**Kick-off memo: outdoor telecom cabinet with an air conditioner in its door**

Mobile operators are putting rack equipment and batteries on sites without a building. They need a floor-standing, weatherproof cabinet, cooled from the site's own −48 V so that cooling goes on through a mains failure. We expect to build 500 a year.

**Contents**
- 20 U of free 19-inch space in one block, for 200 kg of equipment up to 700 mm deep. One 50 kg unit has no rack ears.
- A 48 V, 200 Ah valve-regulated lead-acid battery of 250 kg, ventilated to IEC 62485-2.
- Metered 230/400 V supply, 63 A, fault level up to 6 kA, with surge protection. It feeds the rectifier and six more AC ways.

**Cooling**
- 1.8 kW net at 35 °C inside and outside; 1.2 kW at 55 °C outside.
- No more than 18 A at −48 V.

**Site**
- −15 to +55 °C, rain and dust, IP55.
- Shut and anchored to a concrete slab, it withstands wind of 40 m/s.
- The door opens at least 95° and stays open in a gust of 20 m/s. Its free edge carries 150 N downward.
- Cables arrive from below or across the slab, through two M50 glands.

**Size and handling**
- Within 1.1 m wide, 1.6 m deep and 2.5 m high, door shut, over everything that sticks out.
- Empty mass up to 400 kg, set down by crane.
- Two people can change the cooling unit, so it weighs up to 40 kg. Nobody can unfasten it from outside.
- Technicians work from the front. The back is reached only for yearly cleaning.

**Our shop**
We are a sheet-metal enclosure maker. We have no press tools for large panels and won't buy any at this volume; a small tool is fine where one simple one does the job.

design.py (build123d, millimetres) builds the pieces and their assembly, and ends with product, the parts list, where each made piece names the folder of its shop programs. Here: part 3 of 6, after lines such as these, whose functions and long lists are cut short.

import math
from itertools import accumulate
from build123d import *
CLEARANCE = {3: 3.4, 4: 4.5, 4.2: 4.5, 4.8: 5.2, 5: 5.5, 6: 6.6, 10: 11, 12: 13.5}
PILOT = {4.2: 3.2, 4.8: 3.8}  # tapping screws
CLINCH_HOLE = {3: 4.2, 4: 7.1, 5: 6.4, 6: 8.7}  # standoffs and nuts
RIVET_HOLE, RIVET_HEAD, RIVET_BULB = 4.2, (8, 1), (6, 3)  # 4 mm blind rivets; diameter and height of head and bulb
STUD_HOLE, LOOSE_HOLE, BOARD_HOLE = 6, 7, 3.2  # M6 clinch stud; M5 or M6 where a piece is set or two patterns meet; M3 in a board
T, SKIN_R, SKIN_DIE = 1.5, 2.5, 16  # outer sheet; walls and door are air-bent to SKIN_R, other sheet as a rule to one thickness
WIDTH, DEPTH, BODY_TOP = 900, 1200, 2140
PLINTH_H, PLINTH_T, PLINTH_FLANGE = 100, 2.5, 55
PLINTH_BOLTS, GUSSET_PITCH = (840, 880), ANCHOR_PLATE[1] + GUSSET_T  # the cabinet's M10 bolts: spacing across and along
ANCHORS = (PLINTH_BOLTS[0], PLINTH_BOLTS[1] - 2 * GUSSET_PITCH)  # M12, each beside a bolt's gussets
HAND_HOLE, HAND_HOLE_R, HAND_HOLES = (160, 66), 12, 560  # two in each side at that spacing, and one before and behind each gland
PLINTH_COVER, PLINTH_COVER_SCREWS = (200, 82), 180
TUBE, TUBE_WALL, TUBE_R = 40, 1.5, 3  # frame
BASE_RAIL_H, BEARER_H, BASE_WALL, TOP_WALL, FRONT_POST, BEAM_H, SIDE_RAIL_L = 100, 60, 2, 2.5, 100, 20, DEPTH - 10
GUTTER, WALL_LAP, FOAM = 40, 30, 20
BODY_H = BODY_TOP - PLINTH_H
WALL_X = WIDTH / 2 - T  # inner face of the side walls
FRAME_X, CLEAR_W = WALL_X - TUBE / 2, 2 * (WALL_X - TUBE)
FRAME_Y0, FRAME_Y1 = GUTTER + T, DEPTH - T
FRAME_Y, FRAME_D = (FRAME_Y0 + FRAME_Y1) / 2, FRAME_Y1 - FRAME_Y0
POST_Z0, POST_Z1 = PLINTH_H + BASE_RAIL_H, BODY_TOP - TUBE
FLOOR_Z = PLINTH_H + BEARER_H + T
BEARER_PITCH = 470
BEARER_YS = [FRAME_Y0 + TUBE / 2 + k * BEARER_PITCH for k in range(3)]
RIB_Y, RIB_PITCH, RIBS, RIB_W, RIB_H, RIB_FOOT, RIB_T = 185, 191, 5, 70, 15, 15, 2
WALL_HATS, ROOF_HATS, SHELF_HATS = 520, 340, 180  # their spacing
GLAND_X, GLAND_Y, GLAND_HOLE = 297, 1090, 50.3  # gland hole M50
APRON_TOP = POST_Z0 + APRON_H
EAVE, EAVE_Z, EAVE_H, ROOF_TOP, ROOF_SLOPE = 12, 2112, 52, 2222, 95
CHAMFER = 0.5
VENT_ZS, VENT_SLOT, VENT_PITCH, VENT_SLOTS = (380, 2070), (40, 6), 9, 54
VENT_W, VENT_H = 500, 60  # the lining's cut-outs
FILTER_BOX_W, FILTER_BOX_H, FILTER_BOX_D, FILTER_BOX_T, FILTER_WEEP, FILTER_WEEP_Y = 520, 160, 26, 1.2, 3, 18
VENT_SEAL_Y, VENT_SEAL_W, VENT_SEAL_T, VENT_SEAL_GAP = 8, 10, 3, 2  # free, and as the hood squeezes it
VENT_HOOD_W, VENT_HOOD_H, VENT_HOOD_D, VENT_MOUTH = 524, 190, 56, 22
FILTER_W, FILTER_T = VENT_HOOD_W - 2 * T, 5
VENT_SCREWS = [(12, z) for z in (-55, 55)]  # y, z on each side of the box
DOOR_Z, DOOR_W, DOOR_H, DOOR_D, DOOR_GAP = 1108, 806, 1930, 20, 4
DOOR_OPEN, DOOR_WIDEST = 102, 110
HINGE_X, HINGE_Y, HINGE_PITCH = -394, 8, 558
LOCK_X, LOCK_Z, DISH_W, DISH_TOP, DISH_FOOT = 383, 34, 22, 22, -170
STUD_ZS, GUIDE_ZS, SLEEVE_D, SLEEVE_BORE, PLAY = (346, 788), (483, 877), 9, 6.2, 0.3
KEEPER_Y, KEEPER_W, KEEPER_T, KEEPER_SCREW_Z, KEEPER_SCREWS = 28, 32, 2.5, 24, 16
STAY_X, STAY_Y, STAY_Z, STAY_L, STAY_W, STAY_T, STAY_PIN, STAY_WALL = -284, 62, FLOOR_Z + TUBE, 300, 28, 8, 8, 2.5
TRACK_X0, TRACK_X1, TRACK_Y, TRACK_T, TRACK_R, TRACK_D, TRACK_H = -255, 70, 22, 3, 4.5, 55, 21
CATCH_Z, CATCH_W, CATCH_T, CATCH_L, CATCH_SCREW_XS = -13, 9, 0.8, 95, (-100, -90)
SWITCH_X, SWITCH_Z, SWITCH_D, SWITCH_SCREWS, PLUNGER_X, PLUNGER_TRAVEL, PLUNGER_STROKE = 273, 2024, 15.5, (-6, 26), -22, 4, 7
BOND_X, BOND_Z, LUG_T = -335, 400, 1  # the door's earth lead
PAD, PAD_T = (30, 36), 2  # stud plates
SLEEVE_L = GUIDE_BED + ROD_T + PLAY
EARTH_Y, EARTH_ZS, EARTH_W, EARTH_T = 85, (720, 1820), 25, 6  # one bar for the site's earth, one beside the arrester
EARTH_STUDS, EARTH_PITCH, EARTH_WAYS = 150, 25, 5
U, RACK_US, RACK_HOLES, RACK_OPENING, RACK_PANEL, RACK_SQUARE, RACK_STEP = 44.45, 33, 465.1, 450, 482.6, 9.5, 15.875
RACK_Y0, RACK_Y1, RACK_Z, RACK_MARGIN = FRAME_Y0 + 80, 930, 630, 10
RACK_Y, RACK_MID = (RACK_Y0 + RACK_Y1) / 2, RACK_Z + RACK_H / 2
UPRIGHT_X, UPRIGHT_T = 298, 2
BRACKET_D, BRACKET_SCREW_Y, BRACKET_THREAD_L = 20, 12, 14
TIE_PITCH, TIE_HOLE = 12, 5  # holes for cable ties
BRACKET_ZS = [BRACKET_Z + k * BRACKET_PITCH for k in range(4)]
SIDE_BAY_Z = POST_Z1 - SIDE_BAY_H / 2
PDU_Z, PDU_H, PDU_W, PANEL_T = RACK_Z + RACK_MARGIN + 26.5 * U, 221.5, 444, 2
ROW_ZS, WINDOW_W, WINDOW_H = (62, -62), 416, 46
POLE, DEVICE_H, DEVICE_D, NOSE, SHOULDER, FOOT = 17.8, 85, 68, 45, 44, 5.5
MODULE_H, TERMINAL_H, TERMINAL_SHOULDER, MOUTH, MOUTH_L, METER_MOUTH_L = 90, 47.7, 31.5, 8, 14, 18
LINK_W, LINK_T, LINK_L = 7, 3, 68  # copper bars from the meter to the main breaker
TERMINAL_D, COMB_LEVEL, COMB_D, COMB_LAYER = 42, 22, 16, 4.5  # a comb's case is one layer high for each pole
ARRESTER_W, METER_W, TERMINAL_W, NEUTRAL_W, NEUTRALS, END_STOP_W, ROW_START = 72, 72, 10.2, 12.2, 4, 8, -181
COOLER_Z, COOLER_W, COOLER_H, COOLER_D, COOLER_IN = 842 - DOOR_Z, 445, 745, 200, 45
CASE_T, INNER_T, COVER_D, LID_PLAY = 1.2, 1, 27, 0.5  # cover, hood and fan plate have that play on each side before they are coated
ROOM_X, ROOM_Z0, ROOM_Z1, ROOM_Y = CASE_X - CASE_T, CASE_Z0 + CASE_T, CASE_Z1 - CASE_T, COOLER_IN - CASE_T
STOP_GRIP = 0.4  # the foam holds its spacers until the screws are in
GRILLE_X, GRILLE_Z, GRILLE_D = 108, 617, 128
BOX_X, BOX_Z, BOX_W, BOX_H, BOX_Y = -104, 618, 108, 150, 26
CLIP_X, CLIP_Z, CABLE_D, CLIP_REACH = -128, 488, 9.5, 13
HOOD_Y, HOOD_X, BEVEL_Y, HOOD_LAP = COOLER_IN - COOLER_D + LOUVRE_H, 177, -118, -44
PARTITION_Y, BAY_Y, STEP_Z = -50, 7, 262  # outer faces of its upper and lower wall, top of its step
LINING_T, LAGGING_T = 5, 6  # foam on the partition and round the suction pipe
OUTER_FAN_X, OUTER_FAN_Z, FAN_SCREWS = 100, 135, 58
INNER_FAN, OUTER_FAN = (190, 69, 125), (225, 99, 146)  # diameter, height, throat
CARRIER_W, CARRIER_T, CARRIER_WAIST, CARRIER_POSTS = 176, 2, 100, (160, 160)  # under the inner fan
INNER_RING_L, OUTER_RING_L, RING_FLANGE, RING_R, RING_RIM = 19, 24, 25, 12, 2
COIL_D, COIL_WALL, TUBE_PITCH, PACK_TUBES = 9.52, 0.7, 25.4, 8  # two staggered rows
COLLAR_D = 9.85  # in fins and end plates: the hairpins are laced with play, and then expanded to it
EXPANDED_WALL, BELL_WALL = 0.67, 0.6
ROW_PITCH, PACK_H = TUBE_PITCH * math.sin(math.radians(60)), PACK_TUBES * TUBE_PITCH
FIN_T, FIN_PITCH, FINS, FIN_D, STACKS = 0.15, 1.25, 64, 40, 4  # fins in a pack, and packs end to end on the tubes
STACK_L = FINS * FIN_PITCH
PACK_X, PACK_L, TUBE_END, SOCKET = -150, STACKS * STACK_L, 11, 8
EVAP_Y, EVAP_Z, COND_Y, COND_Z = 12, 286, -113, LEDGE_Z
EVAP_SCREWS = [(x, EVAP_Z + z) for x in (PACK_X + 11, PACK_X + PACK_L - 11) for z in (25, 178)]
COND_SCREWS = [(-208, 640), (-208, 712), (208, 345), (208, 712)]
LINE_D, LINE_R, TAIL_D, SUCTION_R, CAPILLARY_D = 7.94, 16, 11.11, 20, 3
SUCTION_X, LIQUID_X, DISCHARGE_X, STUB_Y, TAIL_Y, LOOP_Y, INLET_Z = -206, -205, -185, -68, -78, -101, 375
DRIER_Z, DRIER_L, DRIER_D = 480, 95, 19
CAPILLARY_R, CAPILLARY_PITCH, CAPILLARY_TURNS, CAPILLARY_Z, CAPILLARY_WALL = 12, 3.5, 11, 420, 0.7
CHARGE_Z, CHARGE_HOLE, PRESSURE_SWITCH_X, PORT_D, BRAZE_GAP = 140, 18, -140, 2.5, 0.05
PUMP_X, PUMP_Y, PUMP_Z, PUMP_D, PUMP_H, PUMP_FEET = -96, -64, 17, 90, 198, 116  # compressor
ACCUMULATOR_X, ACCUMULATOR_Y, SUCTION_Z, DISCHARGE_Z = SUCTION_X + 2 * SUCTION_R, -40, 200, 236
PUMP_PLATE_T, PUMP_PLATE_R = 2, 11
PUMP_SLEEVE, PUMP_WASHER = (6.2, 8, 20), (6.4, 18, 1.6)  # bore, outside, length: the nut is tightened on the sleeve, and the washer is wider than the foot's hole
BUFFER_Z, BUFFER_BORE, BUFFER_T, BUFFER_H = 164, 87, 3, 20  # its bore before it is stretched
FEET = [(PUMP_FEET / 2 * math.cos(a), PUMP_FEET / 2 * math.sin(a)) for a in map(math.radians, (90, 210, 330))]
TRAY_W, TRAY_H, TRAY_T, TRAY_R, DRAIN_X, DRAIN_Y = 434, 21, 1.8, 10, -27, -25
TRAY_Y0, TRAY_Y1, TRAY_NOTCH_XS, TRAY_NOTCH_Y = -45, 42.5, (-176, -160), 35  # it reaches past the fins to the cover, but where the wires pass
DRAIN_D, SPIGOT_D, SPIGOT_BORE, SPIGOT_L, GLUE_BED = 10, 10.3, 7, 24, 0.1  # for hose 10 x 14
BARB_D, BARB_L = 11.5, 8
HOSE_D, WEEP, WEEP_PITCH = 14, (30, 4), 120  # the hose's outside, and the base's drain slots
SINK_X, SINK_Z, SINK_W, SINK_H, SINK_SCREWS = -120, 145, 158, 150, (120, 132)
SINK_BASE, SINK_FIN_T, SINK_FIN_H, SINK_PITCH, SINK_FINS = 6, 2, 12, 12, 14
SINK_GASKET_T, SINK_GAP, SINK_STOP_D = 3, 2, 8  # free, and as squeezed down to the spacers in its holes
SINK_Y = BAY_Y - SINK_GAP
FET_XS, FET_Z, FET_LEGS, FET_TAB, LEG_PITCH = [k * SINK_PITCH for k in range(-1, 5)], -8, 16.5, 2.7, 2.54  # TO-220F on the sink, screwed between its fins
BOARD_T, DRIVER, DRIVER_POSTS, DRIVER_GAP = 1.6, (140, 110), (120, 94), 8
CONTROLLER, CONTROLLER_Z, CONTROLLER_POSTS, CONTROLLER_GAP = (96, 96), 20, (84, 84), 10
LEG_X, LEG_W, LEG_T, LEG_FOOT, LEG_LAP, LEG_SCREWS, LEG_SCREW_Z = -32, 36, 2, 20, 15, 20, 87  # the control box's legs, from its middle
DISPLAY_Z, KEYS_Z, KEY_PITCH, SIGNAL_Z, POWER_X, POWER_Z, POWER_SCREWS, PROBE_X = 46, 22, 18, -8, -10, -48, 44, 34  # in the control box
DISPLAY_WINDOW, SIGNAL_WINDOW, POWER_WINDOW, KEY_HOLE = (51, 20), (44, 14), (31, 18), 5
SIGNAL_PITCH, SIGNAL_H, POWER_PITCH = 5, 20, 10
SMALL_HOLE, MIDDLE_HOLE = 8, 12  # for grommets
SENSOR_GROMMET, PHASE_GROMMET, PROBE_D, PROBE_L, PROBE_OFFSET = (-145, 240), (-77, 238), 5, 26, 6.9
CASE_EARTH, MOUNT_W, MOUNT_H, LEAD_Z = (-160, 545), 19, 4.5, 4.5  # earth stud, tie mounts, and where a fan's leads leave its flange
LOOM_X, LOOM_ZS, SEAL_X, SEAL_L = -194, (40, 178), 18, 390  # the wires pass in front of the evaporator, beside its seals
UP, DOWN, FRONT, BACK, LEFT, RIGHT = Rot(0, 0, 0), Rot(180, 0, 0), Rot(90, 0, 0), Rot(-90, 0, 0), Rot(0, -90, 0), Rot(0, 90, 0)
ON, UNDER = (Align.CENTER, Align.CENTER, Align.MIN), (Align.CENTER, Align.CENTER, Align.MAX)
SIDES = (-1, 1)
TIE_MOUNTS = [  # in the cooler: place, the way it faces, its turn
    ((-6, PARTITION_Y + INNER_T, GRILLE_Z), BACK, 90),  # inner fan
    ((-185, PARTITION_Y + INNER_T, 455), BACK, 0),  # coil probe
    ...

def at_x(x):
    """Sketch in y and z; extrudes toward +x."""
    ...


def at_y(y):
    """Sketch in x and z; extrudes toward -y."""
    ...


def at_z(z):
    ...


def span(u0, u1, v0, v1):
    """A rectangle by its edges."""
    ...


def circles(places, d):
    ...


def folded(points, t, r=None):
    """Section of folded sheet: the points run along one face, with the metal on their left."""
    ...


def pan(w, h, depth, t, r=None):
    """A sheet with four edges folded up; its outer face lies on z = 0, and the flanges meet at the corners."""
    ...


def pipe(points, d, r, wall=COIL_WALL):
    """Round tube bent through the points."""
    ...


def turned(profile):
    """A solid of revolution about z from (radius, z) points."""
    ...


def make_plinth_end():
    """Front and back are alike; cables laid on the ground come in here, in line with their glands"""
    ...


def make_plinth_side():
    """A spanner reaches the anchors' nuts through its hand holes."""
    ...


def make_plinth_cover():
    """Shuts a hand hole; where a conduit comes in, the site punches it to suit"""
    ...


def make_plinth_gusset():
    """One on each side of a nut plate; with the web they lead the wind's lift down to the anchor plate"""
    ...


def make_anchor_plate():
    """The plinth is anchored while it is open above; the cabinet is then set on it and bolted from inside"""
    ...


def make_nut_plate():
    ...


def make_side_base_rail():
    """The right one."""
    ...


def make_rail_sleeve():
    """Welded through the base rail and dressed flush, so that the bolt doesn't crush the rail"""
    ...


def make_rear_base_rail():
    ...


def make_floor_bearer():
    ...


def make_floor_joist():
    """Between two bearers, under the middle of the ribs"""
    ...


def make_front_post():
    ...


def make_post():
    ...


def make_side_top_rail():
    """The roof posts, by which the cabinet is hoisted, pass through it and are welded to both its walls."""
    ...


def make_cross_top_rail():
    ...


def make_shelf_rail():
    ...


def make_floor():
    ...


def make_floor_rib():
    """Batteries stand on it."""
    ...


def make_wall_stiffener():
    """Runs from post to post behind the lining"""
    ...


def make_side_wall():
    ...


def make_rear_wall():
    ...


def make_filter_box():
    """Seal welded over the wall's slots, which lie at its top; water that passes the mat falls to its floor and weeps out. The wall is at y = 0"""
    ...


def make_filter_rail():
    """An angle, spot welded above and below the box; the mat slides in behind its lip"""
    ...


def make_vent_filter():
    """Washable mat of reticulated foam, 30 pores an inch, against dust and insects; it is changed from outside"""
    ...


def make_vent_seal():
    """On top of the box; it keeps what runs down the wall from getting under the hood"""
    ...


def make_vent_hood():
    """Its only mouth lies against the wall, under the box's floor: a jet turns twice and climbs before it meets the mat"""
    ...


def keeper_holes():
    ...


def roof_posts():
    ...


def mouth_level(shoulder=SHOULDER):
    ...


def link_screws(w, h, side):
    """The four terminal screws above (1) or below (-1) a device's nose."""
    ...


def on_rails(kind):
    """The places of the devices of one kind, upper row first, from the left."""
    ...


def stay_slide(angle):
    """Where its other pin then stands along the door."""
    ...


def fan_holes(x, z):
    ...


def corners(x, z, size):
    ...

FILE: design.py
def inlet_ring(throat, length):
    """A bell mouth; the rim that enters the impeller is turned in, which keeps it round."""
    r = throat / 2
    with BuildPart() as ring:
        revolve(Plane.XZ * folded([(r, length - INNER_T - RING_RIM), (r, 0), (r + RING_FLANGE, 0)], INNER_T, RING_R), Axis.Z)
        with BuildSketch(Plane.XZ):
            with Locations((r - RING_RIM, length - INNER_T - RING_RIM)):
                Circle(RING_RIM + INNER_T)
                Circle(RING_RIM, mode=Mode.SUBTRACT)
                Rectangle(length, length, align=(Align.MIN, Align.MIN), mode=Mode.INTERSECT)
        revolve(axis=Axis.Z)
    return ring.part


def make_inner_inlet_ring():
    return inlet_ring(INNER_FAN[2], INNER_RING_L)


def make_outer_inlet_ring():
    return inlet_ring(OUTER_FAN[2], OUTER_RING_L)


def make_fan_stator():
    """Flange, winding and bearing tube of an external-rotor motor."""
    with BuildPart() as stator:
        add(turned([(0, 3), (8, 3), (8, 0), (36, 0), (36, 2 * LEAD_Z), (14, 2 * LEAD_Z), (14, 14), (30, 14), (30, 40), (4.05, 40), (4.05, 6), (0, 6)]))
        extrude(circles(fan_holes(0, 0), 4), 8, mode=Mode.SUBTRACT)  # M4
    return stator.part


def make_impeller(d, height, throat):
    """Rotor bell, back plate, seven backward-curved blades and shroud."""
    r, eye, back, shroud = d / 2, throat / 2 + 3, 14, height - 9
    with BuildPart() as impeller:
        add(turned([(0, 6.2), (4, 6.2), (4, 40.2), (31, 40.2), (31, 11), (36, 11), (36, back), (r, back), (r, back + 2), (36, back + 2), (36, 40), (31, 45), (0, 45)]))
        with BuildSketch(at_z(back + 2)):
            with BuildSketch(mode=Mode.PRIVATE) as blade:
                with BuildLine():
                    heel, toe = Vector(eye + 1, 0), Vector(r - 3, 0).rotate(Axis.Z, -45)
                    RadiusArc(heel, toe, 0.9 * r)
                    RadiusArc(heel * 1.03, toe * 1.02, 0.9 * r)
                    Line(heel, heel * 1.03)
                    Line(toe, toe * 1.02)
                make_face()
            with PolarLocations(0, 7):
                add(blade.sketch)
        extrude(amount=shroud - back - 2, dir=(0, 0, 1))
        add(turned([(eye, shroud), (r, shroud), (r, shroud + 2), (eye + 6, shroud + 2), (eye + 2, shroud + 5), (eye + 2, height), (eye, height)]))
    return impeller.part


def tray_form(inset):
    x = TRAY_W / 2
    with BuildPart() as form:
        with BuildSketch(at_z(TRAY_H)) as rim:
            Polygon((-x, TRAY_Y0), (x, TRAY_Y0), (x, TRAY_Y1), (TRAY_NOTCH_XS[1], TRAY_Y1), (TRAY_NOTCH_XS[0], TRAY_NOTCH_Y), (-x, TRAY_NOTCH_Y), align=None)
            fillet(rim.vertices(), TRAY_R)
            if inset:
                offset(amount=-inset)
        extrude(amount=inset - TRAY_H, taper=5)
        fillet(form.edges().group_by(Axis.Z)[0], 4 - inset)
    return form.part


def make_drip_tray():
    with BuildPart() as tray:
        add(tray_form(0))
        add(tray_form(TRAY_T), mode=Mode.SUBTRACT)
        extrude(circles([(DRAIN_X, DRAIN_Y)], DRAIN_D), TRAY_T, mode=Mode.SUBTRACT)
    return tray.part


def make_drain_spigot():
    """Cemented into the tray's floor; its shoulder is z = 0."""
    with BuildPart() as spigot:
        Cylinder(SPIGOT_D / 2, SPIGOT_L - BARB_L, align=UNDER)
        with Locations((0, 0, -SPIGOT_L)):
            Cone(SPIGOT_D / 2 - CHAMFER, BARB_D / 2, BARB_L, align=ON)
        Cylinder(DRAIN_D / 2 - 0.05, TRAY_T, align=ON)
        Hole(SPIGOT_BORE / 2)
    return spigot.part


def make_drain_hose():
    with BuildPart() as hose:
        Cylinder(HOSE_D / 2, STEP_Z - 4, align=ON)
        Hole(DRAIN_D / 2)
    return hose.part


# ---------------------------------------------------------------- Cooler: refrigerant circuit
# With 35 C inside and outside, 11.5 cm3 at 3800 rpm, filled to 90%, move 15 g/s of R134a. It condenses at 54 C (14.4 bar) on 7.4 m2 of fins in 600 m3/h,
# passes 1 m of capillary with a bore of 1.6, and boils at 14 C (4.8 bar) under 3.7 m2, in 450 m3/h of cabinet air that the fan drives against 350 Pa.
# That is 2100 W, or 2000 W net of this fan. The compressor, 67% efficient, takes 520 W, and the whole cooler 720 W; held to 570 W it gives 1750 W.
# The compressor's motor is sized for 55 C outside; the driver slows it as the head pressure rises, so the cooler's current stays the same.
# The fins are flat, where lanced ones would take less power

def tube_place(row, k):
    """y and z in a coil of tube k of the outer (-1) or inner (1) row."""
    return row * ROW_PITCH / 2, (k + 0.5 + row / 4) * TUBE_PITCH


def tube_places(packs):
    return [tube_place(row, k) for row in SIDES for k in range(packs * PACK_TUBES)]


def coil_end(y, z, row):
    """Where a pipe starts in the socket of a coil's lowest tube."""
    return PACK_X - TUBE_END + SOCKET, y + tube_place(row, 0)[0], z + tube_place(row, 0)[1]


def make_fin_pack():
    """Plate fins along x; each one's collars reach the next."""
    with BuildPart() as pack:
        extrude(Plane.YZ * circles(tube_places(1), COLLAR_D + 2 * FIN_T), STACK_L)
        with Locations(*[(k * FIN_PITCH + FIN_T / 2, 0, 0) for k in range(FINS)]):
            Box(FIN_T, FIN_D, PACK_H, align=ON)
        extrude(Plane.YZ * circles(tube_places(1), COLLAR_D), STACK_L, mode=Mode.SUBTRACT)
    return pack.part


def u_way(leg):
    """Open ends at x = 0, one on the x axis and one a pitch above."""
    reach = leg + TUBE_PITCH / 2
    return [(0, 0, 0), (reach, 0, 0), (reach, 0, TUBE_PITCH), (0, 0, TUBE_PITCH)]


def hairpin_way():
    return u_way(TUBE_END + PACK_L + 4)


def return_way():
    return u_way(2 * SOCKET)


def hairpin_blank():
    return pipe(hairpin_way(), COIL_D, TUBE_PITCH / 2)


def make_hairpin():
    """As it is in the coil: a mandrel has expanded both legs into the collars, and belled their ends for tube of its own size."""
    plain, wide, bell, end = COIL_D / 2, COLLAR_D / 2, COIL_D / 2 + BRAZE_GAP + BELL_WALL, TUBE_END + PACK_L + 2
    stations = [(0, bell, BELL_WALL), (SOCKET, bell, BELL_WALL), (SOCKET + 1.5, wide, EXPANDED_WALL), (end, wide, EXPANDED_WALL), (end + 1, plain, COIL_WALL)]  # x, radius, wall
    with BuildPart() as hairpin:
        add(hairpin_blank())
        split(bisect_by=at_x(end + 1))
        with Locations(RIGHT, Pos(0, 0, TUBE_PITCH) * RIGHT):
            add(turned([(r, x) for x, r, wall in stations] + [(r - wall, x) for x, r, wall in reversed(stations)]))
    return hairpin.part


def make_return_bend():
    return pipe(return_way(), COIL_D, TUBE_PITCH / 2)


def make_coil_nipple():
    """Sits in the bell at each end of a coil; the thin pipes are brazed into it, the outlet pipe over it"""
    return make_spacer(COIL_D - 2 * COIL_WALL, COIL_D, 2 * SOCKET)


def hairpin_places(packs):
    return [Pos(-TUBE_END, *tube_place(row, k)) for row in SIDES for k in range(0, packs * PACK_TUBES, 2)]


def return_bend_places(packs):
    """One circuit: up one row, across at the top, down the other."""
    x, top = SOCKET - TUBE_END, packs * PACK_TUBES - 1
    return [Pos(x, *tube_place(row, k)) * Rot(0, 0, 180) for row in SIDES for k in range(1, top, 2)] + [Pos(x, *tube_place(-1, top)) * Rot(-60, 0, 0) * Rot(0, 0, 180)]


def evaporator_plate(reach):
    """The right one, its web on x = 0: one flange lies on the partition, the other shuts off the bends' pocket."""
    foot, front = PARTITION_Y + INNER_T - EVAP_Y, FIN_D / 2
    with BuildPart() as plate:
        extrude(folded([(reach, front), (0, front), (0, foot + INNER_T), (-20, foot + INNER_T)], INNER_T), PACK_H, dir=(0, 0, 1))
        extrude(Plane.YZ * circles(tube_places(1), COLLAR_D), INNER_T, mode=Mode.SUBTRACT)
        extrude(at_y(foot + INNER_T) * circles([(x - PACK_X - PACK_L, z - EVAP_Z) for x, z in EVAP_SCREWS if x > 0], PILOT[4.2]), INNER_T, mode=Mode.SUBTRACT)
    return plate.part


def make_right_evaporator_plate():
    return evaporator_plate(ROOM_X - 1 - PACK_X - PACK_L)


def make_left_evaporator_plate():
    with BuildPart() as plate:
        add(evaporator_plate(ROOM_X - 1 + PACK_X))
        mirror(about=Plane.YZ, mode=Mode.REPLACE)
        ties = [(LOOM_X - PACK_X + k * TIE_PITCH, z) for k in (-1, 0, 1) for z in LOOM_ZS]
        extrude(at_y(FIN_D / 2) * circles(ties, TIE_HOLE), INNER_T, both=True, mode=Mode.SUBTRACT)
    return plate.part


def condenser_plate(web_x, flange_from):
    """Its web on x = 0 reaches from the partition to the hood; the flange points outward."""
    foot, front, height = PARTITION_Y - COND_Y, HOOD_Y + 2 - COND_Y, 2 * PACK_H
    with BuildPart() as plate:
        extrude(at_z(flange_from) * folded([(ROOM_X - 3 - abs(web_x), foot), (0, foot), (0, front)], INNER_T), height - flange_from, dir=(0, 0, 1))
        extrude(Plane.YZ * span(front, foot - 2 * INNER_T, 0, height), INNER_T)
        extrude(Plane.YZ * circles(tube_places(2), COLLAR_D), INNER_T, mode=Mode.SUBTRACT)
        extrude(at_y(foot) * circles([(abs(x - web_x), z - COND_Z) for x, z in COND_SCREWS if x * web_x > 0], CLEARANCE[4.2]), INNER_T, mode=Mode.SUBTRACT)
    return plate.part


def make_right_condenser_plate():
    return condenser_plate(PACK_X + PACK_L, 0)


def make_left_condenser_plate():
    with BuildPart() as plate:
        add(condenser_plate(PACK_X, INLET_Z + 20 - COND_Z))
        mirror(about=Plane.YZ, mode=Mode.REPLACE)
    return plate.part


def discharge_way():
    start = coil_end(COND_Y, COND_Z, -1)
    return [start, (DISCHARGE_X, *start[1:]), (DISCHARGE_X, STUB_Y, start[2]), (DISCHARGE_X, LOOP_Y, DISCHARGE_Z), (PUMP_X, LOOP_Y, DISCHARGE_Z), (PUMP_X, STUB_Y + SOCKET, DISCHARGE_Z)]


def make_discharge_pipe():
    with BuildPart() as line:
        add(pipe(discharge_way(), LINE_D, LINE_R))
        extrude(at_z(DISCHARGE_Z) * circles([(PRESSURE_SWITCH_X, LOOP_Y)], PORT_D), LINE_D, mode=Mode.SUBTRACT)
    return line.part


def drier_y():
    return coil_end(COND_Y, COND_Z, 1)[1] + 2 * LINE_R


def liquid_way():
    start, top = coil_end(COND_Y, COND_Z, 1), DRIER_Z + DRIER_L
    return [start, (LIQUID_X, *start[1:]), (LIQUID_X, start[1], top + 2 * LINE_R), (LIQUID_X, drier_y(), top + 2 * LINE_R), (LIQUID_X, drier_y(), top - SOCKET)]


def make_liquid_pipe():
    return pipe(liquid_way(), LINE_D, LINE_R)


def make_filter_drier():
    """A spun shell round a core of molecular sieve."""
    r, line, fine = DRIER_D / 2, LINE_D / 2 + 0.05, CAPILLARY_D / 2 + 0.05
    outlet, inlet = [(fine, 0), (fine, SOCKET), (r - 0.8, 20)], [(r - 0.8, DRIER_L - 18), (line, DRIER_L - SOCKET), (line, DRIER_L)]
    return turned(outlet + [(2, 20), (2, DRIER_L - 18)] + inlet + [(x + 0.8, z) for x, z in reversed(outlet + inlet)])


def capillary_way():
    """The lead from the drier, the plane on which the coil starts, and the tail to the evaporator's inlet."""
    start, entry = Vector(LIQUID_X, drier_y(), DRIER_Z + SOCKET), Vector(LIQUID_X, drier_y(), CAPILLARY_Z)
    axis = Plane(entry - Vector(0, CAPILLARY_R, 0), x_dir=(0, 1, 0), z_dir=(1, 0, 0))
    leave = entry + axis.z_dir * CAPILLARY_PITCH * CAPILLARY_TURNS
    return [start, entry], axis, [leave, (leave.X, leave.Y, INLET_Z), (LIQUID_X, TAIL_Y - 34, INLET_Z), (LIQUID_X, TAIL_Y + SOCKET + 2, INLET_Z)]


def make_capillary():
    lead, axis, tail = capillary_way()
    with BuildPart() as turn:
        with BuildSketch(Plane(lead[1])):
            Circle(CAPILLARY_D / 2)
            Circle(CAPILLARY_D / 2 - CAPILLARY_WALL, mode=Mode.SUBTRACT)
        sweep(path=axis * Edge.make_helix(CAPILLARY_PITCH, CAPILLARY_PITCH, CAPILLARY_R, lefthand=True), is_frenet=True)
    with BuildPart() as capillary:
        with Locations(*[axis.z_dir * k * CAPILLARY_PITCH for k in range(CAPILLARY_TURNS)]):
            add(turn.part)
        for way in (lead, tail):
            add(pipe(way, CAPILLARY_D, CAPILLARY_R, CAPILLARY_WALL))
    return capillary.part


def make_capillary_bush():
    """Brazed into the inlet pipe; its collar lies on the pipe's end at z = 0."""
    with BuildPart() as bush:
        Cylinder(LINE_D / 2 - COIL_WALL - BRAZE_GAP, SOCKET, align=UNDER)
        Cylinder(LINE_D / 2, SOCKET / 4, align=ON)
        Hole(CAPILLARY_D / 2 + BRAZE_GAP)
    return bush.part


def inlet_way():
    start = coil_end(EVAP_Y, EVAP_Z, 1)
    return [start, (LIQUID_X, *start[1:]), (LIQUID_X, start[1], INLET_Z), (LIQUID_X, TAIL_Y, INLET_Z)]


def make_inlet_pipe():
    return pipe(inlet_way(), LINE_D, LINE_R)


def outlet_way():
    x, y, z = coil_end(EVAP_Y, EVAP_Z, -1)
    return [(x - SOCKET - 1, y, z), (SUCTION_X, y, z), (SUCTION_X, TAIL_Y, z)]


def make_outlet_pipe():
    return pipe(outlet_way(), TAIL_D, 2 * TAIL_D)


def suction_way():
    """Its loop takes up the compressor's shaking."""
    top, foot = coil_end(EVAP_Y, EVAP_Z, -1)[2], 50
    return [(SUCTION_X, TAIL_Y + SOCKET, top), (SUCTION_X, LOOP_Y, top), (SUCTION_X, LOOP_Y, foot),
            (ACCUMULATOR_X, LOOP_Y, foot), (ACCUMULATOR_X, LOOP_Y, SUCTION_Z), (ACCUMULATOR_X, STUB_Y + SOCKET, SUCTION_Z)]


def make_suction_pipe():
    with BuildPart() as line:
        add(pipe(suction_way(), COIL_D, SUCTION_R))
        extrude(at_y(LOOP_Y) * circles([(ACCUMULATOR_X, CHARGE_Z)], PORT_D), COIL_D, mode=Mode.SUBTRACT)
    return line.part


def make_suction_lagging():
    """Keeps the cold pipe from sweating; it is put on when both joints are brazed."""
    first, *bends, last = suction_way()
    back = Vector(0, SOCKET + 1, 0)
    with BuildPart() as foam:
        add(pipe([Vector(first) - back, *bends, Vector(last) - back], COIL_D + 2 * LAGGING_T, SUCTION_R, LAGGING_T))
        extrude(at_y(LOOP_Y) * circles([(ACCUMULATOR_X, CHARGE_Z)], 7), 2 * COIL_D, mode=Mode.SUBTRACT)
    return foam.part


def saddled(profile, d):
    """A turned fitting along z whose foot sits on a pipe along y."""
    with BuildPart() as fitting:
        add(turned(profile))
        Cylinder(d / 2 + 0.05, 30, rotation=(90, 0, 0), mode=Mode.SUBTRACT)
    return fitting.part


def make_charging_valve():
    return saddled([(1.25, 2), (3.2, 2), (3.2, 22), (5.5, 22), (5.5, 30), (6.5, 30), (6.5, 42), (0, 42), (0, 22), (1.25, 22)], COIL_D)


def make_pressure_switch():
    return saddled([(1.25, 2), (3, 2), (3, 25), (10, 28), (10, 40), (8, 40), (8, 55), (0, 55), (0, 25), (1.25, 25)], LINE_D)


def make_compressor():
    """Hermetic rotary: the shell holds the pump's cylinder and bearings below and the stator above. The foot's underside is z = 0."""
    r, outlet = PUMP_D / 2, DISCHARGE_Z - PUMP_Z
    with BuildPart() as shell:
        add(turned([(0, 0), (r - 10, 0), (r, 12), (r, PUMP_H - 14), (r - 10, PUMP_H), (0, PUMP_H), (0, PUMP_H - 3), (r - 11, PUMP_H - 3), (r - 3, PUMP_H - 15), (r - 3, 160), (23, 160), (23, 85),
                    (r - 3, 85), (r - 3, 62), (12, 62), (12, 78), (7.05, 78), (7.05, 54), (21, 54), (21, 34), (7.05, 34), (7.05, 18), (0, 18)]))
        with BuildSketch():
            Circle(r - 5)
            with PolarLocations(PUMP_FEET / 4, 3, 90):
                SlotCenterToCenter(PUMP_FEET / 2, 22)
            add(circles(FEET, 13), mode=Mode.SUBTRACT)
        extrude(amount=3)
        extrude(at_z(PUMP_H) * span(8, 30, -16, 16), 18)  # terminal cover
        extrude(at_z(PUMP_H) * circles([(0, 22)], COIL_D - 2 * COIL_WALL), -3, mode=Mode.SUBTRACT)
        add(pipe([(0, 22, PUMP_H), (0, 22, outlet), (0, STUB_Y - PUMP_Y, outlet)], COIL_D, 14))
    return shell.part


def make_compressor_rotor():
    with BuildPart() as rotor:
        add(turned([(0, 18.1), (7, 18.1), (7, 90), (22.5, 90), (22.5, 155), (0, 155)]))
        extrude(at_z(34.1) * circles([(4.9, 0)], 32), 19.8)  # eccentric with its rolling piston: 11.5 cm3 a turn
    return rotor.part


def make_accumulator():
    """Strapped to the compressor's shell, which lies toward +x."""
    reach = math.hypot(PUMP_X - ACCUMULATOR_X, PUMP_Y - ACCUMULATOR_Y)
    way, inlet = Vector(PUMP_X - ACCUMULATOR_X, PUMP_Y - ACCUMULATOR_Y) / reach, SUCTION_Z - PUMP_Z
    bore = COIL_D / 2 - COIL_WALL
    with BuildPart() as can:
        add(turned([(bore, 64), (8, 64), (20, 76), (20, 150), (8, 162), (bore, 162), (bore, 160.5), (7.5, 160.5), (18.5, 149.5), (18.5, 76.5), (7.5, 65.5), (bore, 65.5)]))
        add(pipe([(0, 0, 162), (0, 0, inlet), (0, STUB_Y - ACCUMULATOR_Y, inlet)], TAIL_D, 16))
        add(pipe([(0, 0, 64), (0, 0, 44), way * (reach - 40) + Vector(0, 0, 44)], TAIL_D, 16))
        extrude(Plane(way * 19 + Vector(0, 0, 125), x_dir=(0, 0, 1), z_dir=way) * span(-8, 8, -5, 5), reach - 60)
        with Locations(way * reach):
            Cylinder(PUMP_D / 2, PUMP_H, align=ON, mode=Mode.SUBTRACT)
    return can.part


def make_compressor_mount():
    seat, bore = PUMP_Z - ROOM_Z0 - PUMP_PLATE_T, PUMP_SLEEVE[1] / 2 + 0.1
    return turned([(bore, 0), (10, 0), (10, seat), (6.5, seat), (6.5, seat + 3), (9, seat + 3), (8, seat + 8), (bore, seat + 8)])


def make_compressor_buffer():
    """Stretched round the top of the shell. It runs 2 clear of the fan plate, and stops a lurch of the door before shell or pipes take it"""
    return make_spacer(BUFFER_BORE, PUMP_D + 2 * BUFFER_T, BUFFER_H)


# ---------------------------------------------------------------- Cooler: electrics

def make_control_box():
    """A recess behind the cover's window; the face of its floor is y = 0. It stands on the partition, so no wire inside hangs on the cover."""
    with BuildPart() as box:
        with Locations(Pos(0, -INNER_T, 0) * BACK):
            add(pan(BOX_W, BOX_H, ROOM_Y - PLAY - BOX_Y + INNER_T, INNER_T))
        with BuildSketch(Plane.XZ):
            for x, z, window in ((0, DISPLAY_Z, DISPLAY_WINDOW), (0, SIGNAL_Z, SIGNAL_WINDOW), (POWER_X, POWER_Z, POWER_WINDOW)):
                with Locations((x, z)):
                    Rectangle(*window)
            add(circles([(k * KEY_PITCH, KEYS_Z) for k in (-1, 0, 1)], KEY_HOLE))
            add(circles(corners(0, CONTROLLER_Z, CONTROLLER_POSTS), CLINCH_HOLE[3]))
            add(circles([(POWER_X + s * POWER_SCREWS / 2, POWER_Z) for s in SIDES], PILOT[4.2]))
            add(circles([(PROBE_X, POWER_Z)], SMALL_HOLE))
        extrude(amount=INNER_T, mode=Mode.SUBTRACT)
    return box.part


def make_box_leg():
    """The upper one, about the control box, to whose flange it is spot welded"""
    foot = PARTITION_Y + INNER_T + LINING_T - BOX_Y
    with BuildPart() as leg:
        extrude(at_x(LEG_X) * folded([(foot, BOX_H / 2 + LEG_FOOT), (foot, BOX_H / 2), (LEG_LAP, BOX_H / 2)], LEG_T), LEG_W / 2, both=True)
        extrude(at_y(foot + LEG_T) * circles([(LEG_X + s * LEG_SCREWS / 2, LEG_SCREW_Z) for s in SIDES], CLEARANCE[4]), LEG_T, mode=Mode.SUBTRACT)
    return leg.part


def board(size, posts):
    with BuildPart() as bare:
        with BuildSketch():
            RectangleRounded(*size, 2)
            add(circles(corners(0, 0, posts), BOARD_HOLE), mode=Mode.SUBTRACT)
        extrude(amount=BOARD_T)
    return bare.part


def make_controller_board():
    return board(CONTROLLER, CONTROLLER_POSTS)


def fet_screws():
    """On the heat sink's face, from its middle: across, and up."""
    return [(x, FET_Z) for x in FET_XS]


def make_driver_board():
    with BuildPart() as bare:
        add(board(DRIVER, DRIVER_POSTS))
        extrude(circles([(x, -z) for x, z in fet_screws()], 7), BOARD_T, mode=Mode.SUBTRACT)  # the transistors' screws pass here
        extrude(circles([(x + k * LEG_PITCH, -z - FET_LEGS) for x, z in fet_screws() for k in (-1, 0, 1)], 1.2), BOARD_T, mode=Mode.SUBTRACT)
    return bare.part


def sink_profile():
    """The extruded section: a flat face at 0, and the fins on its back."""
    fins = [(k - (SINK_FINS - 1) / 2) * SINK_PITCH for k in range(SINK_FINS)]
    comb = [(x + a * SINK_FIN_T / 2, SINK_BASE + b * SINK_FIN_H) for x in fins for a, b in ((-1, 0), (-1, 1), (1, 1), (1, 0))]
    return [(SINK_W / 2, 0), (-SINK_W / 2, 0), *comb[1:-1]][::-1]


def sink_holes():
    """Tapped holes as thread, x and y."""
    return [(d, x, y) for d, places in ((4, corners(0, 0, SINK_SCREWS)), (3, corners(0, 0, DRIVER_POSTS) + fet_screws())) for x, y in places]


def make_heat_sink():
    """Its flat face is z = 0; the fins stand upright in the outside air."""
    with BuildPart() as sink:
        with BuildSketch(Plane.XZ):
            Polygon(*sink_profile(), align=None)
        extrude(amount=SINK_H / 2, both=True)
        for d, x, y in sink_holes():
            with Locations((x, y)):
                Hole(d / 2)
    return sink.part


def make_sink_gasket():
    with BuildPart() as gasket:
        with BuildSketch():
            RectangleRounded(SINK_W, SINK_H, 2)
            RectangleRounded(*DRIVER, 4, mode=Mode.SUBTRACT)
            add(circles(corners(0, 0, SINK_SCREWS), SINK_STOP_D - STOP_GRIP), mode=Mode.SUBTRACT)
        extrude(amount=SINK_GASKET_T)
    return gasket.part

def make_power_transistor():
    """TO-220F, about its screw; the legs are bent up to the board."""
    with BuildPart() as case:
        extrude(span(-5.1, 5.1, -12.6, 3.3), FET_TAB)
        extrude(span(-5.1, 5.1, -12.6, -3.4), 4.7)
        Hole(1.6)
        for k in (-1, 0, 1):
            extrude(at_x(k * LEG_PITCH) * folded([(-FET_LEGS - 0.25, DRIVER_GAP + BOARD_T + 1), (-FET_LEGS - 0.25, FET_TAB), (-12, FET_TAB)], 0.5), 0.4, both=True)
    return case.part


def make_tie_mount():
    """The bundle lies along y on its bridge; the tie passes under this."""
    with BuildPart() as mount:
        with BuildSketch():
            RectangleRounded(MOUNT_W, MOUNT_W, 2)
        extrude(amount=1.5)
        Box(7, 9, MOUNT_H, align=ON)
        extrude(Plane.YZ * span(-2.5, 2.5, 1.5, MOUNT_H - 1.2), 3.5, both=True, mode=Mode.SUBTRACT)
    return mount.part


def make_display():
    with BuildPart() as display:
        Box(50.3, 19, CONTROLLER_GAP + 1, align=ON)
    return display.part


def make_key_switch():
    with BuildPart() as key:
        Box(6, 6, 3.5, align=ON)
        Cylinder(1.75, 13, align=ON)
    return key.part


def make_signal_terminal():
    with BuildPart() as block:
        Box(42.5, 12.5, SIGNAL_H, align=ON)
        with Locations((0, 0, SIGNAL_H)), GridLocations(SIGNAL_PITCH, 0, 8, 1):
            Box(3, 4, 7, align=UNDER, mode=Mode.SUBTRACT)
    return block.part


def make_power_terminal():
    """Passes through the panel at z = 0; wires enter from both ends."""
    with BuildPart() as block:
        Box(30, 17, 28)
        Box(POWER_SCREWS + 10, 21, 3, align=ON)
        with GridLocations(POWER_SCREWS, 0, 2, 1):
            Hole(CLEARANCE[4] / 2)
        with Locations((0, 0, -14), (0, 0, 14)), GridLocations(POWER_PITCH, 0, 3, 1):
            Box(5, 6, 16, mode=Mode.SUBTRACT)
    return block.part


def make_probe():
    with BuildPart() as probe:
        Cylinder(PROBE_D / 2, PROBE_L)
        fillet(probe.edges().sort_by(Axis.Z)[-1], 2)
    return probe.part


def make_probe_clip():
    """About its pipe; the eye toward +x holds a probe against it."""
    with BuildPart() as clip:
        with BuildSketch():
            Circle(LINE_D / 2 + 0.4)
            add(circles([(PROBE_OFFSET, 0)], PROBE_D + 0.8))
            Circle(LINE_D / 2, mode=Mode.SUBTRACT)
            add(circles([(PROBE_OFFSET, 0)], PROBE_D), mode=Mode.SUBTRACT)
            add(span(-LINE_D, 0, -3.5, 3.5), mode=Mode.SUBTRACT)
        extrude(amount=6, both=True)
    return clip.part


def make_cable_clip():
    """The cable runs along y above the origin, the screw stands toward +x."""
    r = CABLE_D / 2 + 1.2
    with BuildPart() as clip:
        with BuildSketch(Plane.XZ):
            add(circles([(0, r)], 2 * r))
            add(span(0, CLIP_REACH + 5, 0, 2.4))
            add(circles([(0, r)], CABLE_D), mode=Mode.SUBTRACT)
        extrude(amount=5, both=True)
        with Locations((CLIP_REACH, 0)):
            Hole(2.2)
    return clip.part


def make_grommet(hole, bore, t=INNER_T, lip=2):
    """The panel lies from z = 0 down; the lip is pushed through it."""
    r = hole / 2
    return turned([(bore / 2, 2), (r + 2, 2), (r + 2, 0), (r, 0), (r, -t), (r + lip, -t), (r + lip, -t - 2), (bore / 2, -t - 2)])


# ---------------------------------------------------------------- Standard fasteners

PAN_HEADS = {3: (5.6, 2.4), 4: (8, 3.1), 5: (9.5, 3.7), 6: (12, 4.6), 4.2: (8, 3.5), 4.8: (9.1, 4)}
HEXAGONS = {6: (10, 4), 12: (18, 7.5)}
WASHERS = {3: (3.2, 7, 0.5), 5: (5.3, 10, 1), 6: (6.4, 12, 1.6)}
CLINCH_NUTS = {5: (8.7, 2), 6: (11, 4)}
NUT_H, LARGE_WASHER = 5.2, (5.3, 15, 2)


def make_pan_screw(d, length):
    head, h = PAN_HEADS[d]
    tip = (0.1 * d, 0.8 * d) if d % 1 else (0.38 * d, 0.12 * d)  # tapping screws are pointed
    with BuildPart() as screw:
        add(turned([(0, -length), (tip[0], -length), (d / 2, tip[1] - length), (d / 2, 0), (head / 2, 0), (head / 2, h / 2), (0.3 * head, h), (0, h)]))
        with Locations(Pos(0, 0, h), Pos(0, 0, h) * Rot(0, 0, 90)):
            Box(head / 2, d / 5, h, mode=Mode.SUBTRACT)
    return screw.part


def make_bolt(d, length):
    flats, h = HEXAGONS[d]
    with BuildPart() as bolt:
        with BuildSketch():
            RegularPolygon(flats / 2, 6, major_radius=False)
        extrude(amount=h)
        Cylinder(d / 2, length, align=UNDER)
        chamfer(bolt.edges().sort_by(Axis.Z)[0], 0.6)
    return bolt.part


def make_cap_screw(d, length):
    with BuildPart() as screw:
        Cylinder(0.8 * d, d, align=ON)
        Cylinder(d / 2, length, align=UNDER)
        ends = screw.edges().sort_by(Axis.Z)
        chamfer([ends[0], ends[-1]], 0.6)
        with BuildSketch(at_z(d)):
            RegularPolygon(0.4 * d, 6, major_radius=False)
        extrude(amount=-0.55 * d, mode=Mode.SUBTRACT)
    return screw.part


def make_set_screw(d, length):
    with BuildPart() as screw:
        Cylinder(d / 2, length, align=UNDER)
        chamfer(screw.edges().sort_by(Axis.Z)[0], 0.6)
        with BuildSketch():
            RegularPolygon(d / 4, 6, major_radius=False)
        extrude(amount=-0.6 * d, mode=Mode.SUBTRACT)
    return screw.part


def make_blind_rivet(grip):
    """As it is when set: the head lies on z = 0, the shank fills its hole and bulges behind the sheets"""
    (head, h), (bulb, tail), r = RIVET_HEAD, RIVET_BULB, RIVET_HOLE / 2
    return turned([(0, -grip - tail), (bulb / 2, -grip - tail), (bulb / 2, -grip), (r, -grip), (r, 0), (head / 2, 0), (head / 2, h), (0, h)])


def make_nut(d=6, flats=10, h=NUT_H, insert=0):
    with BuildPart() as nut:
        with BuildSketch():
            RegularPolygon(flats / 2, 6, major_radius=False)
        extrude(amount=h)
        Cylinder(0.45 * flats, h + insert, align=ON)
        Hole(d / 2)
    return nut.part


def make_spacer(bore, outside, length):
    return turned([(bore / 2, 0), (outside / 2, 0), (outside / 2, length), (bore / 2, length)])


def make_washer(d):
    return make_spacer(*WASHERS[d])


def make_clinch_nut(d):
    shank, (body, h) = CLINCH_HOLE[d], CLINCH_NUTS[d]
    return turned([(d / 2, -0.9), (shank / 2, -0.9), (shank / 2, 0), (body / 2, 0), (body / 2, h), (d / 2, h)])


def make_clinch_stud(length, d=6):
    return turned([(0, 0), (d / 2, 0), (d / 2, length - 0.6), (d / 2 - 0.6, length), (0, length)])


def make_clinch_standoff(d, length):
    return make_spacer(d, CLINCH_HOLE[d], length)


def make_driver_standoff():
    with BuildPart() as standoff:
        Cylinder(0.59 * 5.5, DRIVER_GAP, align=ON)
        chamfer(standoff.edges().filter_by(GeomType.CIRCLE), 0.44)
        with BuildSketch():
            RegularPolygon(2.75, 6, major_radius=False, rotation=30)
        extrude(amount=DRIVER_GAP, mode=Mode.INTERSECT)
        with Locations((0, 0, DRIVER_GAP)):
            Hole(1.5, 6)  # M3
        add(turned([(0, 0), (1.175, 0), (1.175, -0.75), (1.5, -0.75), (1.5, -5.7), (1.2, -6), (0, -6)]))
    return standoff.part


def make_cage_nut():
    """Its cage stands on z = 0; the clip reaches down through the square."""
    with BuildPart() as nut:
        Box(12, 12, 6, align=ON)
        Box(RACK_SQUARE, RACK_SQUARE - 1.5, UPRIGHT_T, align=UNDER)
        Hole(3)
        Box(RACK_SQUARE - 1, RACK_SQUARE, UPRIGHT_T, align=UNDER, mode=Mode.SUBTRACT)
    return nut.part


def make_e_clip(groove):
    with BuildPart() as clip:
        with BuildSketch():
            Circle(groove / 2 + 3)
            Circle(groove / 2, mode=Mode.SUBTRACT)
            add(span(0, groove + 3, -0.42 * groove, 0.42 * groove), mode=Mode.SUBTRACT)
        extrude(amount=0.7)
    return clip.part


# ---------------------------------------------------------------- Assembly

if __name__ == "__main__":
    shut = Pos(0, 0, DOOR_Z)
    door = shut * Pos(HINGE_X, HINGE_Y) * Rot(0, 0, -DOOR_OPEN) * Pos(-HINGE_X, -HINGE_Y)
    lock = door * Pos(LOCK_X, 0, LOCK_Z)
    cooler = door * Pos(0, 0, COOLER_Z)
    evaporator, condenser = cooler * Pos(PACK_X, EVAP_Y, EVAP_Z), cooler * Pos(PACK_X, COND_Y, COND_Z)
    controls = cooler * Pos(BOX_X, BOX_Y, BOX_Z)
    pump = cooler * Pos(PUMP_X, PUMP_Y)
    pump_feet = [pump * Pos(x, y, ROOM_Z0 + PUMP_PLATE_T) for x, y in FEET]
    carrier = cooler * Pos(GRILLE_X, PARTITION_Y + INNER_T + LINING_T, GRILLE_Z) * BACK
    inner_fan = carrier * Pos(0, 0, CARRIER_T)
    outer_fan = cooler * Pos(OUTER_FAN_X, BAY_Y, OUTER_FAN_Z) * FRONT
    pdu = Pos(0, RACK_Y0, PDU_Z)
    switch = Pos(SWITCH_X, FRAME_Y0, SWITCH_Z) * FRONT
    earth_bars = [Pos(-CLEAR_W / 2, EARTH_Y, z) * RIGHT * Rot(0, 0, 90) for z in EARTH_ZS]
    slide = (door * Pos(stay_slide(DOOR_OPEN), TRACK_Y, STAY_Z - DOOR_Z)).position
    stay = Pos(STAY_X, STAY_Y, STAY_Z + PLAY / 2) * Rot(0, 0, math.degrees(math.atan2(slide.Y - STAY_Y, slide.X - STAY_X)))
    rack_corners = [(a, b, Rot(0, 180 * (a * b < 0), 180 * (b < 0))) for b in (1, -1) for a in SIDES]  # front left, front right, rear left, rear right
    inward, outward = {-1: RIGHT * Rot(0, 0, 90), 1: LEFT * Rot(0, 0, -90)}, {-1: LEFT, 1: RIGHT}
    upright_screws = [Pos(a * (UPRIGHT_X - UPRIGHT_T), RACK_Y - b * (RACK_Y - RACK_Y0 - BRACKET_SCREW_Y), z) * inward[a] for a, b, way in rack_corners for z in BRACKET_ZS]
    keeper_screws = [shut * Pos(x, GUTTER - KEEPER_T, z) * FRONT for x, z in keeper_holes()]
    wall_bays = [*[Pos(s * WALL_X, RACK_Y, SIDE_BAY_Z) * inward[s] for s in SIDES], Pos(0, FRAME_Y1, (APRON_TOP + POST_Z1) / 2) * FRONT]  # left, right, rear
    turn = lambda s: Rot(0, 0, 180 * (s < 0))
    flip = lambda s: Rot(0, 180 * (s < 0), 0)
    plinth_sides = [Pos(s * WIDTH / 2, DEPTH / 2) * turn(-s) for s in SIDES]
    anchors, plinth_bolts = [[Pos(x, y) for x, y in corners(0, DEPTH / 2, spacing)] for spacing in (ANCHORS, PLINTH_BOLTS)]
    plinth_covers = [*[Pos(a * WIDTH / 2, (DEPTH + b * HAND_HOLES) / 2, PLINTH_H / 2) * inward[-a] for a in SIDES for b in SIDES],
                     *[Pos(s * GLAND_X, y, PLINTH_H / 2) * side for y, side in ((DEPTH, BACK), (0, FRONT)) for s in SIDES]]  # left, right, rear, front
    roof_bolts = [Pos(x, y + DEPTH / 2, ROOF_TOP) for x, y in roof_posts()]
    vents = [Pos(0, DEPTH, z + (VENT_H - FILTER_BOX_H) / 2) for z in VENT_ZS]
    guides = [door * Pos(LOCK_X, T, s * z) * BACK for s in SIDES for z in GUIDE_ZS]
    catch_screws = [door * Pos(x, T + TRACK_T + CATCH_T, STAY_Z + CATCH_Z - DOOR_Z) * BACK for x in CATCH_SCREW_XS]
    probe_clips = [cooler * Pos(LIQUID_X, -12, INLET_Z) * BACK * Rot(0, 0, -90), cooler * Pos(LIQUID_X, coil_end(COND_Y, COND_Z, 1)[1], DRIER_Z - 20) * Rot(0, 0, -90)]
    sink = cooler * Pos(SINK_X, SINK_Y, SINK_Z)
    transistors = [sink * Pos(x, 0, z) * BACK for x, z in fet_screws()]
    case_earth = cooler * Pos(CASE_EARTH[0], PARTITION_Y, CASE_EARTH[1]) * BACK
    tie_mounts = [cooler * Pos(at) * side * Rot(0, 0, angle) for at, side, angle in TIE_MOUNTS]
    bonds = [door * Pos(BOND_X, T, BOND_Z - DOOR_Z) * BACK, Pos(-CLEAR_W / 2, EARTH_Y, BOND_Z) * RIGHT]
    earth_studs, earth_top = [bar * Pos(0, s * EARTH_STUDS / 2) for bar in earth_bars for s in SIDES], PAD_T + NUT_H + EARTH_T
    earth_ways = {(i, k): bar * Pos(0, (k - (EARTH_WAYS - 1) / 2) * EARTH_PITCH, earth_top) for i, bar in enumerate(earth_bars) for k in range(EARTH_WAYS)}
    mouth_floors = (MODULE_H / 2 - METER_MOUTH_L, ROW_ZS[0] - ROW_ZS[1] - DEVICE_H / 2 + MOUTH_L)
    meter_links = [on_rails("meter")[0] * Pos((k - 1.5) * (METER_W / 4 + POLE) / 2, sum(mouth_floors) / 2, mouth_level() - MOUTH / 2) for k in range(4)]
    main_screws, meter_screws, link_top = link_screws(4 * POLE, DEVICE_H, -1), link_screws(METER_W, MODULE_H, 1), mouth_level() - MOUTH / 2 + LINK_T
    guide_top, washer_t, rack_half = PAD_T + SLEEVE_L, WASHERS[6][2], RACK_Y - RACK_Y0

    def placed(piece, places):
        return [place * piece for place in places]

    def comb(last, pins, side):
        """A comb's place above (1) or below (-1) its breakers, from that of the last pole that it feeds."""
        return last * Pos((1 - pins) * POLE / 2, side * DEVICE_H / 2, COMB_LEVEL) * turn(-side)

    tapping, long_tapping = make_pan_screw(4.2, 9.5), make_pan_screw(4.8, 13)
    m3, m4, m5, m6 = make_pan_screw(3, 6), make_pan_screw(4, 8), make_pan_screw(5, 10), make_pan_screw(6, 10)
    washer, nut, lock_nut, lock_nut_m5, clinch_m5 = make_washer(6), make_nut(), make_nut(insert=1.8), make_nut(5, 8, 4.7, 1.5), make_clinch_nut(5)

    assembly = Compound(children=[
        *placed(make_plinth_end(), [Pos(0, 0), Pos(0, DEPTH) * turn(-1)]),  # Plinth end
        *placed(make_plinth_side(), plinth_sides),  # Plinth side
        *placed(make_plinth_gusset(), [side * Pos(0, a * (PLINTH_BOLTS[1] + b * GUSSET_PITCH) / 2) for side, s in zip(plinth_sides, SIDES) for a in (s, -s) for b in SIDES]),  # Plinth gusset
        *placed(make_anchor_plate(), [place * Pos(0, 0, PLINTH_T) for place in anchors]),  # Anchor plate
        *placed(make_nut_plate(), [place * Pos(0, 0, PLINTH_H - PLINTH_T) * DOWN for place in plinth_bolts]),  # Nut plate
        *placed(make_plinth_cover(), plinth_covers),  # Plinth cover
        *placed(m5, [place * Pos(s * PLINTH_COVER_SCREWS / 2, 0, T) for place in plinth_covers for s in SIDES]),  # Plinth screw
        *placed(make_cap_screw(10, 120), [place * Pos(0, 0, POST_Z0) for place in plinth_bolts]),  # Plinth bolt
        *placed(make_rail_sleeve(), [place * Pos(0, 0, PLINTH_H) for place in plinth_bolts]),  # Rail sleeve
        *placed(make_side_base_rail(), [Pos(s * FRAME_X, DEPTH / 2, PLINTH_H + BASE_RAIL_H / 2) * turn(s) for s in SIDES]),  # Side base rail
        Pos(0, FRAME_Y1 - TUBE / 2, PLINTH_H + BASE_RAIL_H / 2) * make_rear_base_rail(),  # Rear base rail-1
        *placed(make_floor_bearer(), [Pos(0, y, PLINTH_H + BEARER_H / 2) for y in BEARER_YS]),  # Floor bearer
        *placed(make_floor_joist(), [Pos(0, y + BEARER_PITCH / 2, PLINTH_H + BEARER_H / 2) for y in BEARER_YS[:-1]]),  # Floor joist
        *placed(make_front_post(), [Pos(s * FRAME_X, RACK_Y0 - FRONT_POST / 2, (POST_Z0 + POST_Z1) / 2) for s in SIDES]),  # Front post
        *placed(make_post(), [Pos(s * FRAME_X, y, (POST_Z0 + POST_Z1) / 2) for y in (RACK_Y1 + TUBE / 2, FRAME_Y1 - TUBE / 2) for s in SIDES]),  # Post
        *placed(make_side_top_rail(), [Pos(s * FRAME_X, DEPTH / 2, BODY_TOP - TUBE / 2) for s in SIDES]),  # Side top rail
        *placed(make_cross_top_rail(), [Pos(0, FRAME_Y + s * (FRAME_D - TUBE) / 2, BODY_TOP - TUBE / 2) for s in SIDES]),  # Cross top rail
        *placed(make_shelf_rail(), [Pos(s * FRAME_X, RACK_Y, RACK_Z - 1.5 * BEAM_H) * turn(s) for s in SIDES]),  # Shelf rail
        Pos(0, FRAME_Y0, FLOOR_Z - T) * make_floor(),  # Floor-1
        *placed(make_floor_rib(), [Pos(0, RIB_Y + k * RIB_PITCH, FLOOR_Z) for k in range(RIBS)]),  # Floor rib
        *placed(make_side_wall(), [Pos(s * WIDTH / 2, 0, PLINTH_H + BODY_H / 2) * flip(s) for s in SIDES]),  # Side wall
        Pos(0, DEPTH, PLINTH_H + BODY_H / 2) * make_rear_wall(),  # Rear wall-1
        *placed(make_filter_box(), vents),  # Filter box
        *placed(make_filter_rail(), [vent * flip(s) * Pos(0, FILTER_BOX_D + FILTER_T, FILTER_BOX_H / 2) for vent in vents for s in SIDES]),  # Filter rail
        *placed(clinch_m5, [vent * Pos(s * (FILTER_BOX_W / 2 - FILTER_BOX_T), y, z) * outward[-s] for vent in vents for s in SIDES for y, z in VENT_SCREWS]),  # Vent nut
        *placed(make_vent_filter(), [vent * Pos(0, FILTER_BOX_D) * BACK for vent in vents]),  # Vent filter
        *placed(make_vent_seal(), [vent * Pos(0, VENT_SEAL_Y, FILTER_BOX_H / 2) for vent in vents]),  # Vent seal
        *placed(make_vent_hood(), vents),  # Vent hood
        *placed(m5, [vent * Pos(s * VENT_HOOD_W / 2, y, z) * outward[s] for s in SIDES for vent in vents for y, z in VENT_SCREWS]),  # Vent screw
        *placed(make_wall_stiffener(), [wall * Pos(0, (k - (count - 1) / 2) * WALL_HATS) for wall, count in zip(wall_bays, (3, 3, 4)) for k in range(count)]),  # Wall stiffener
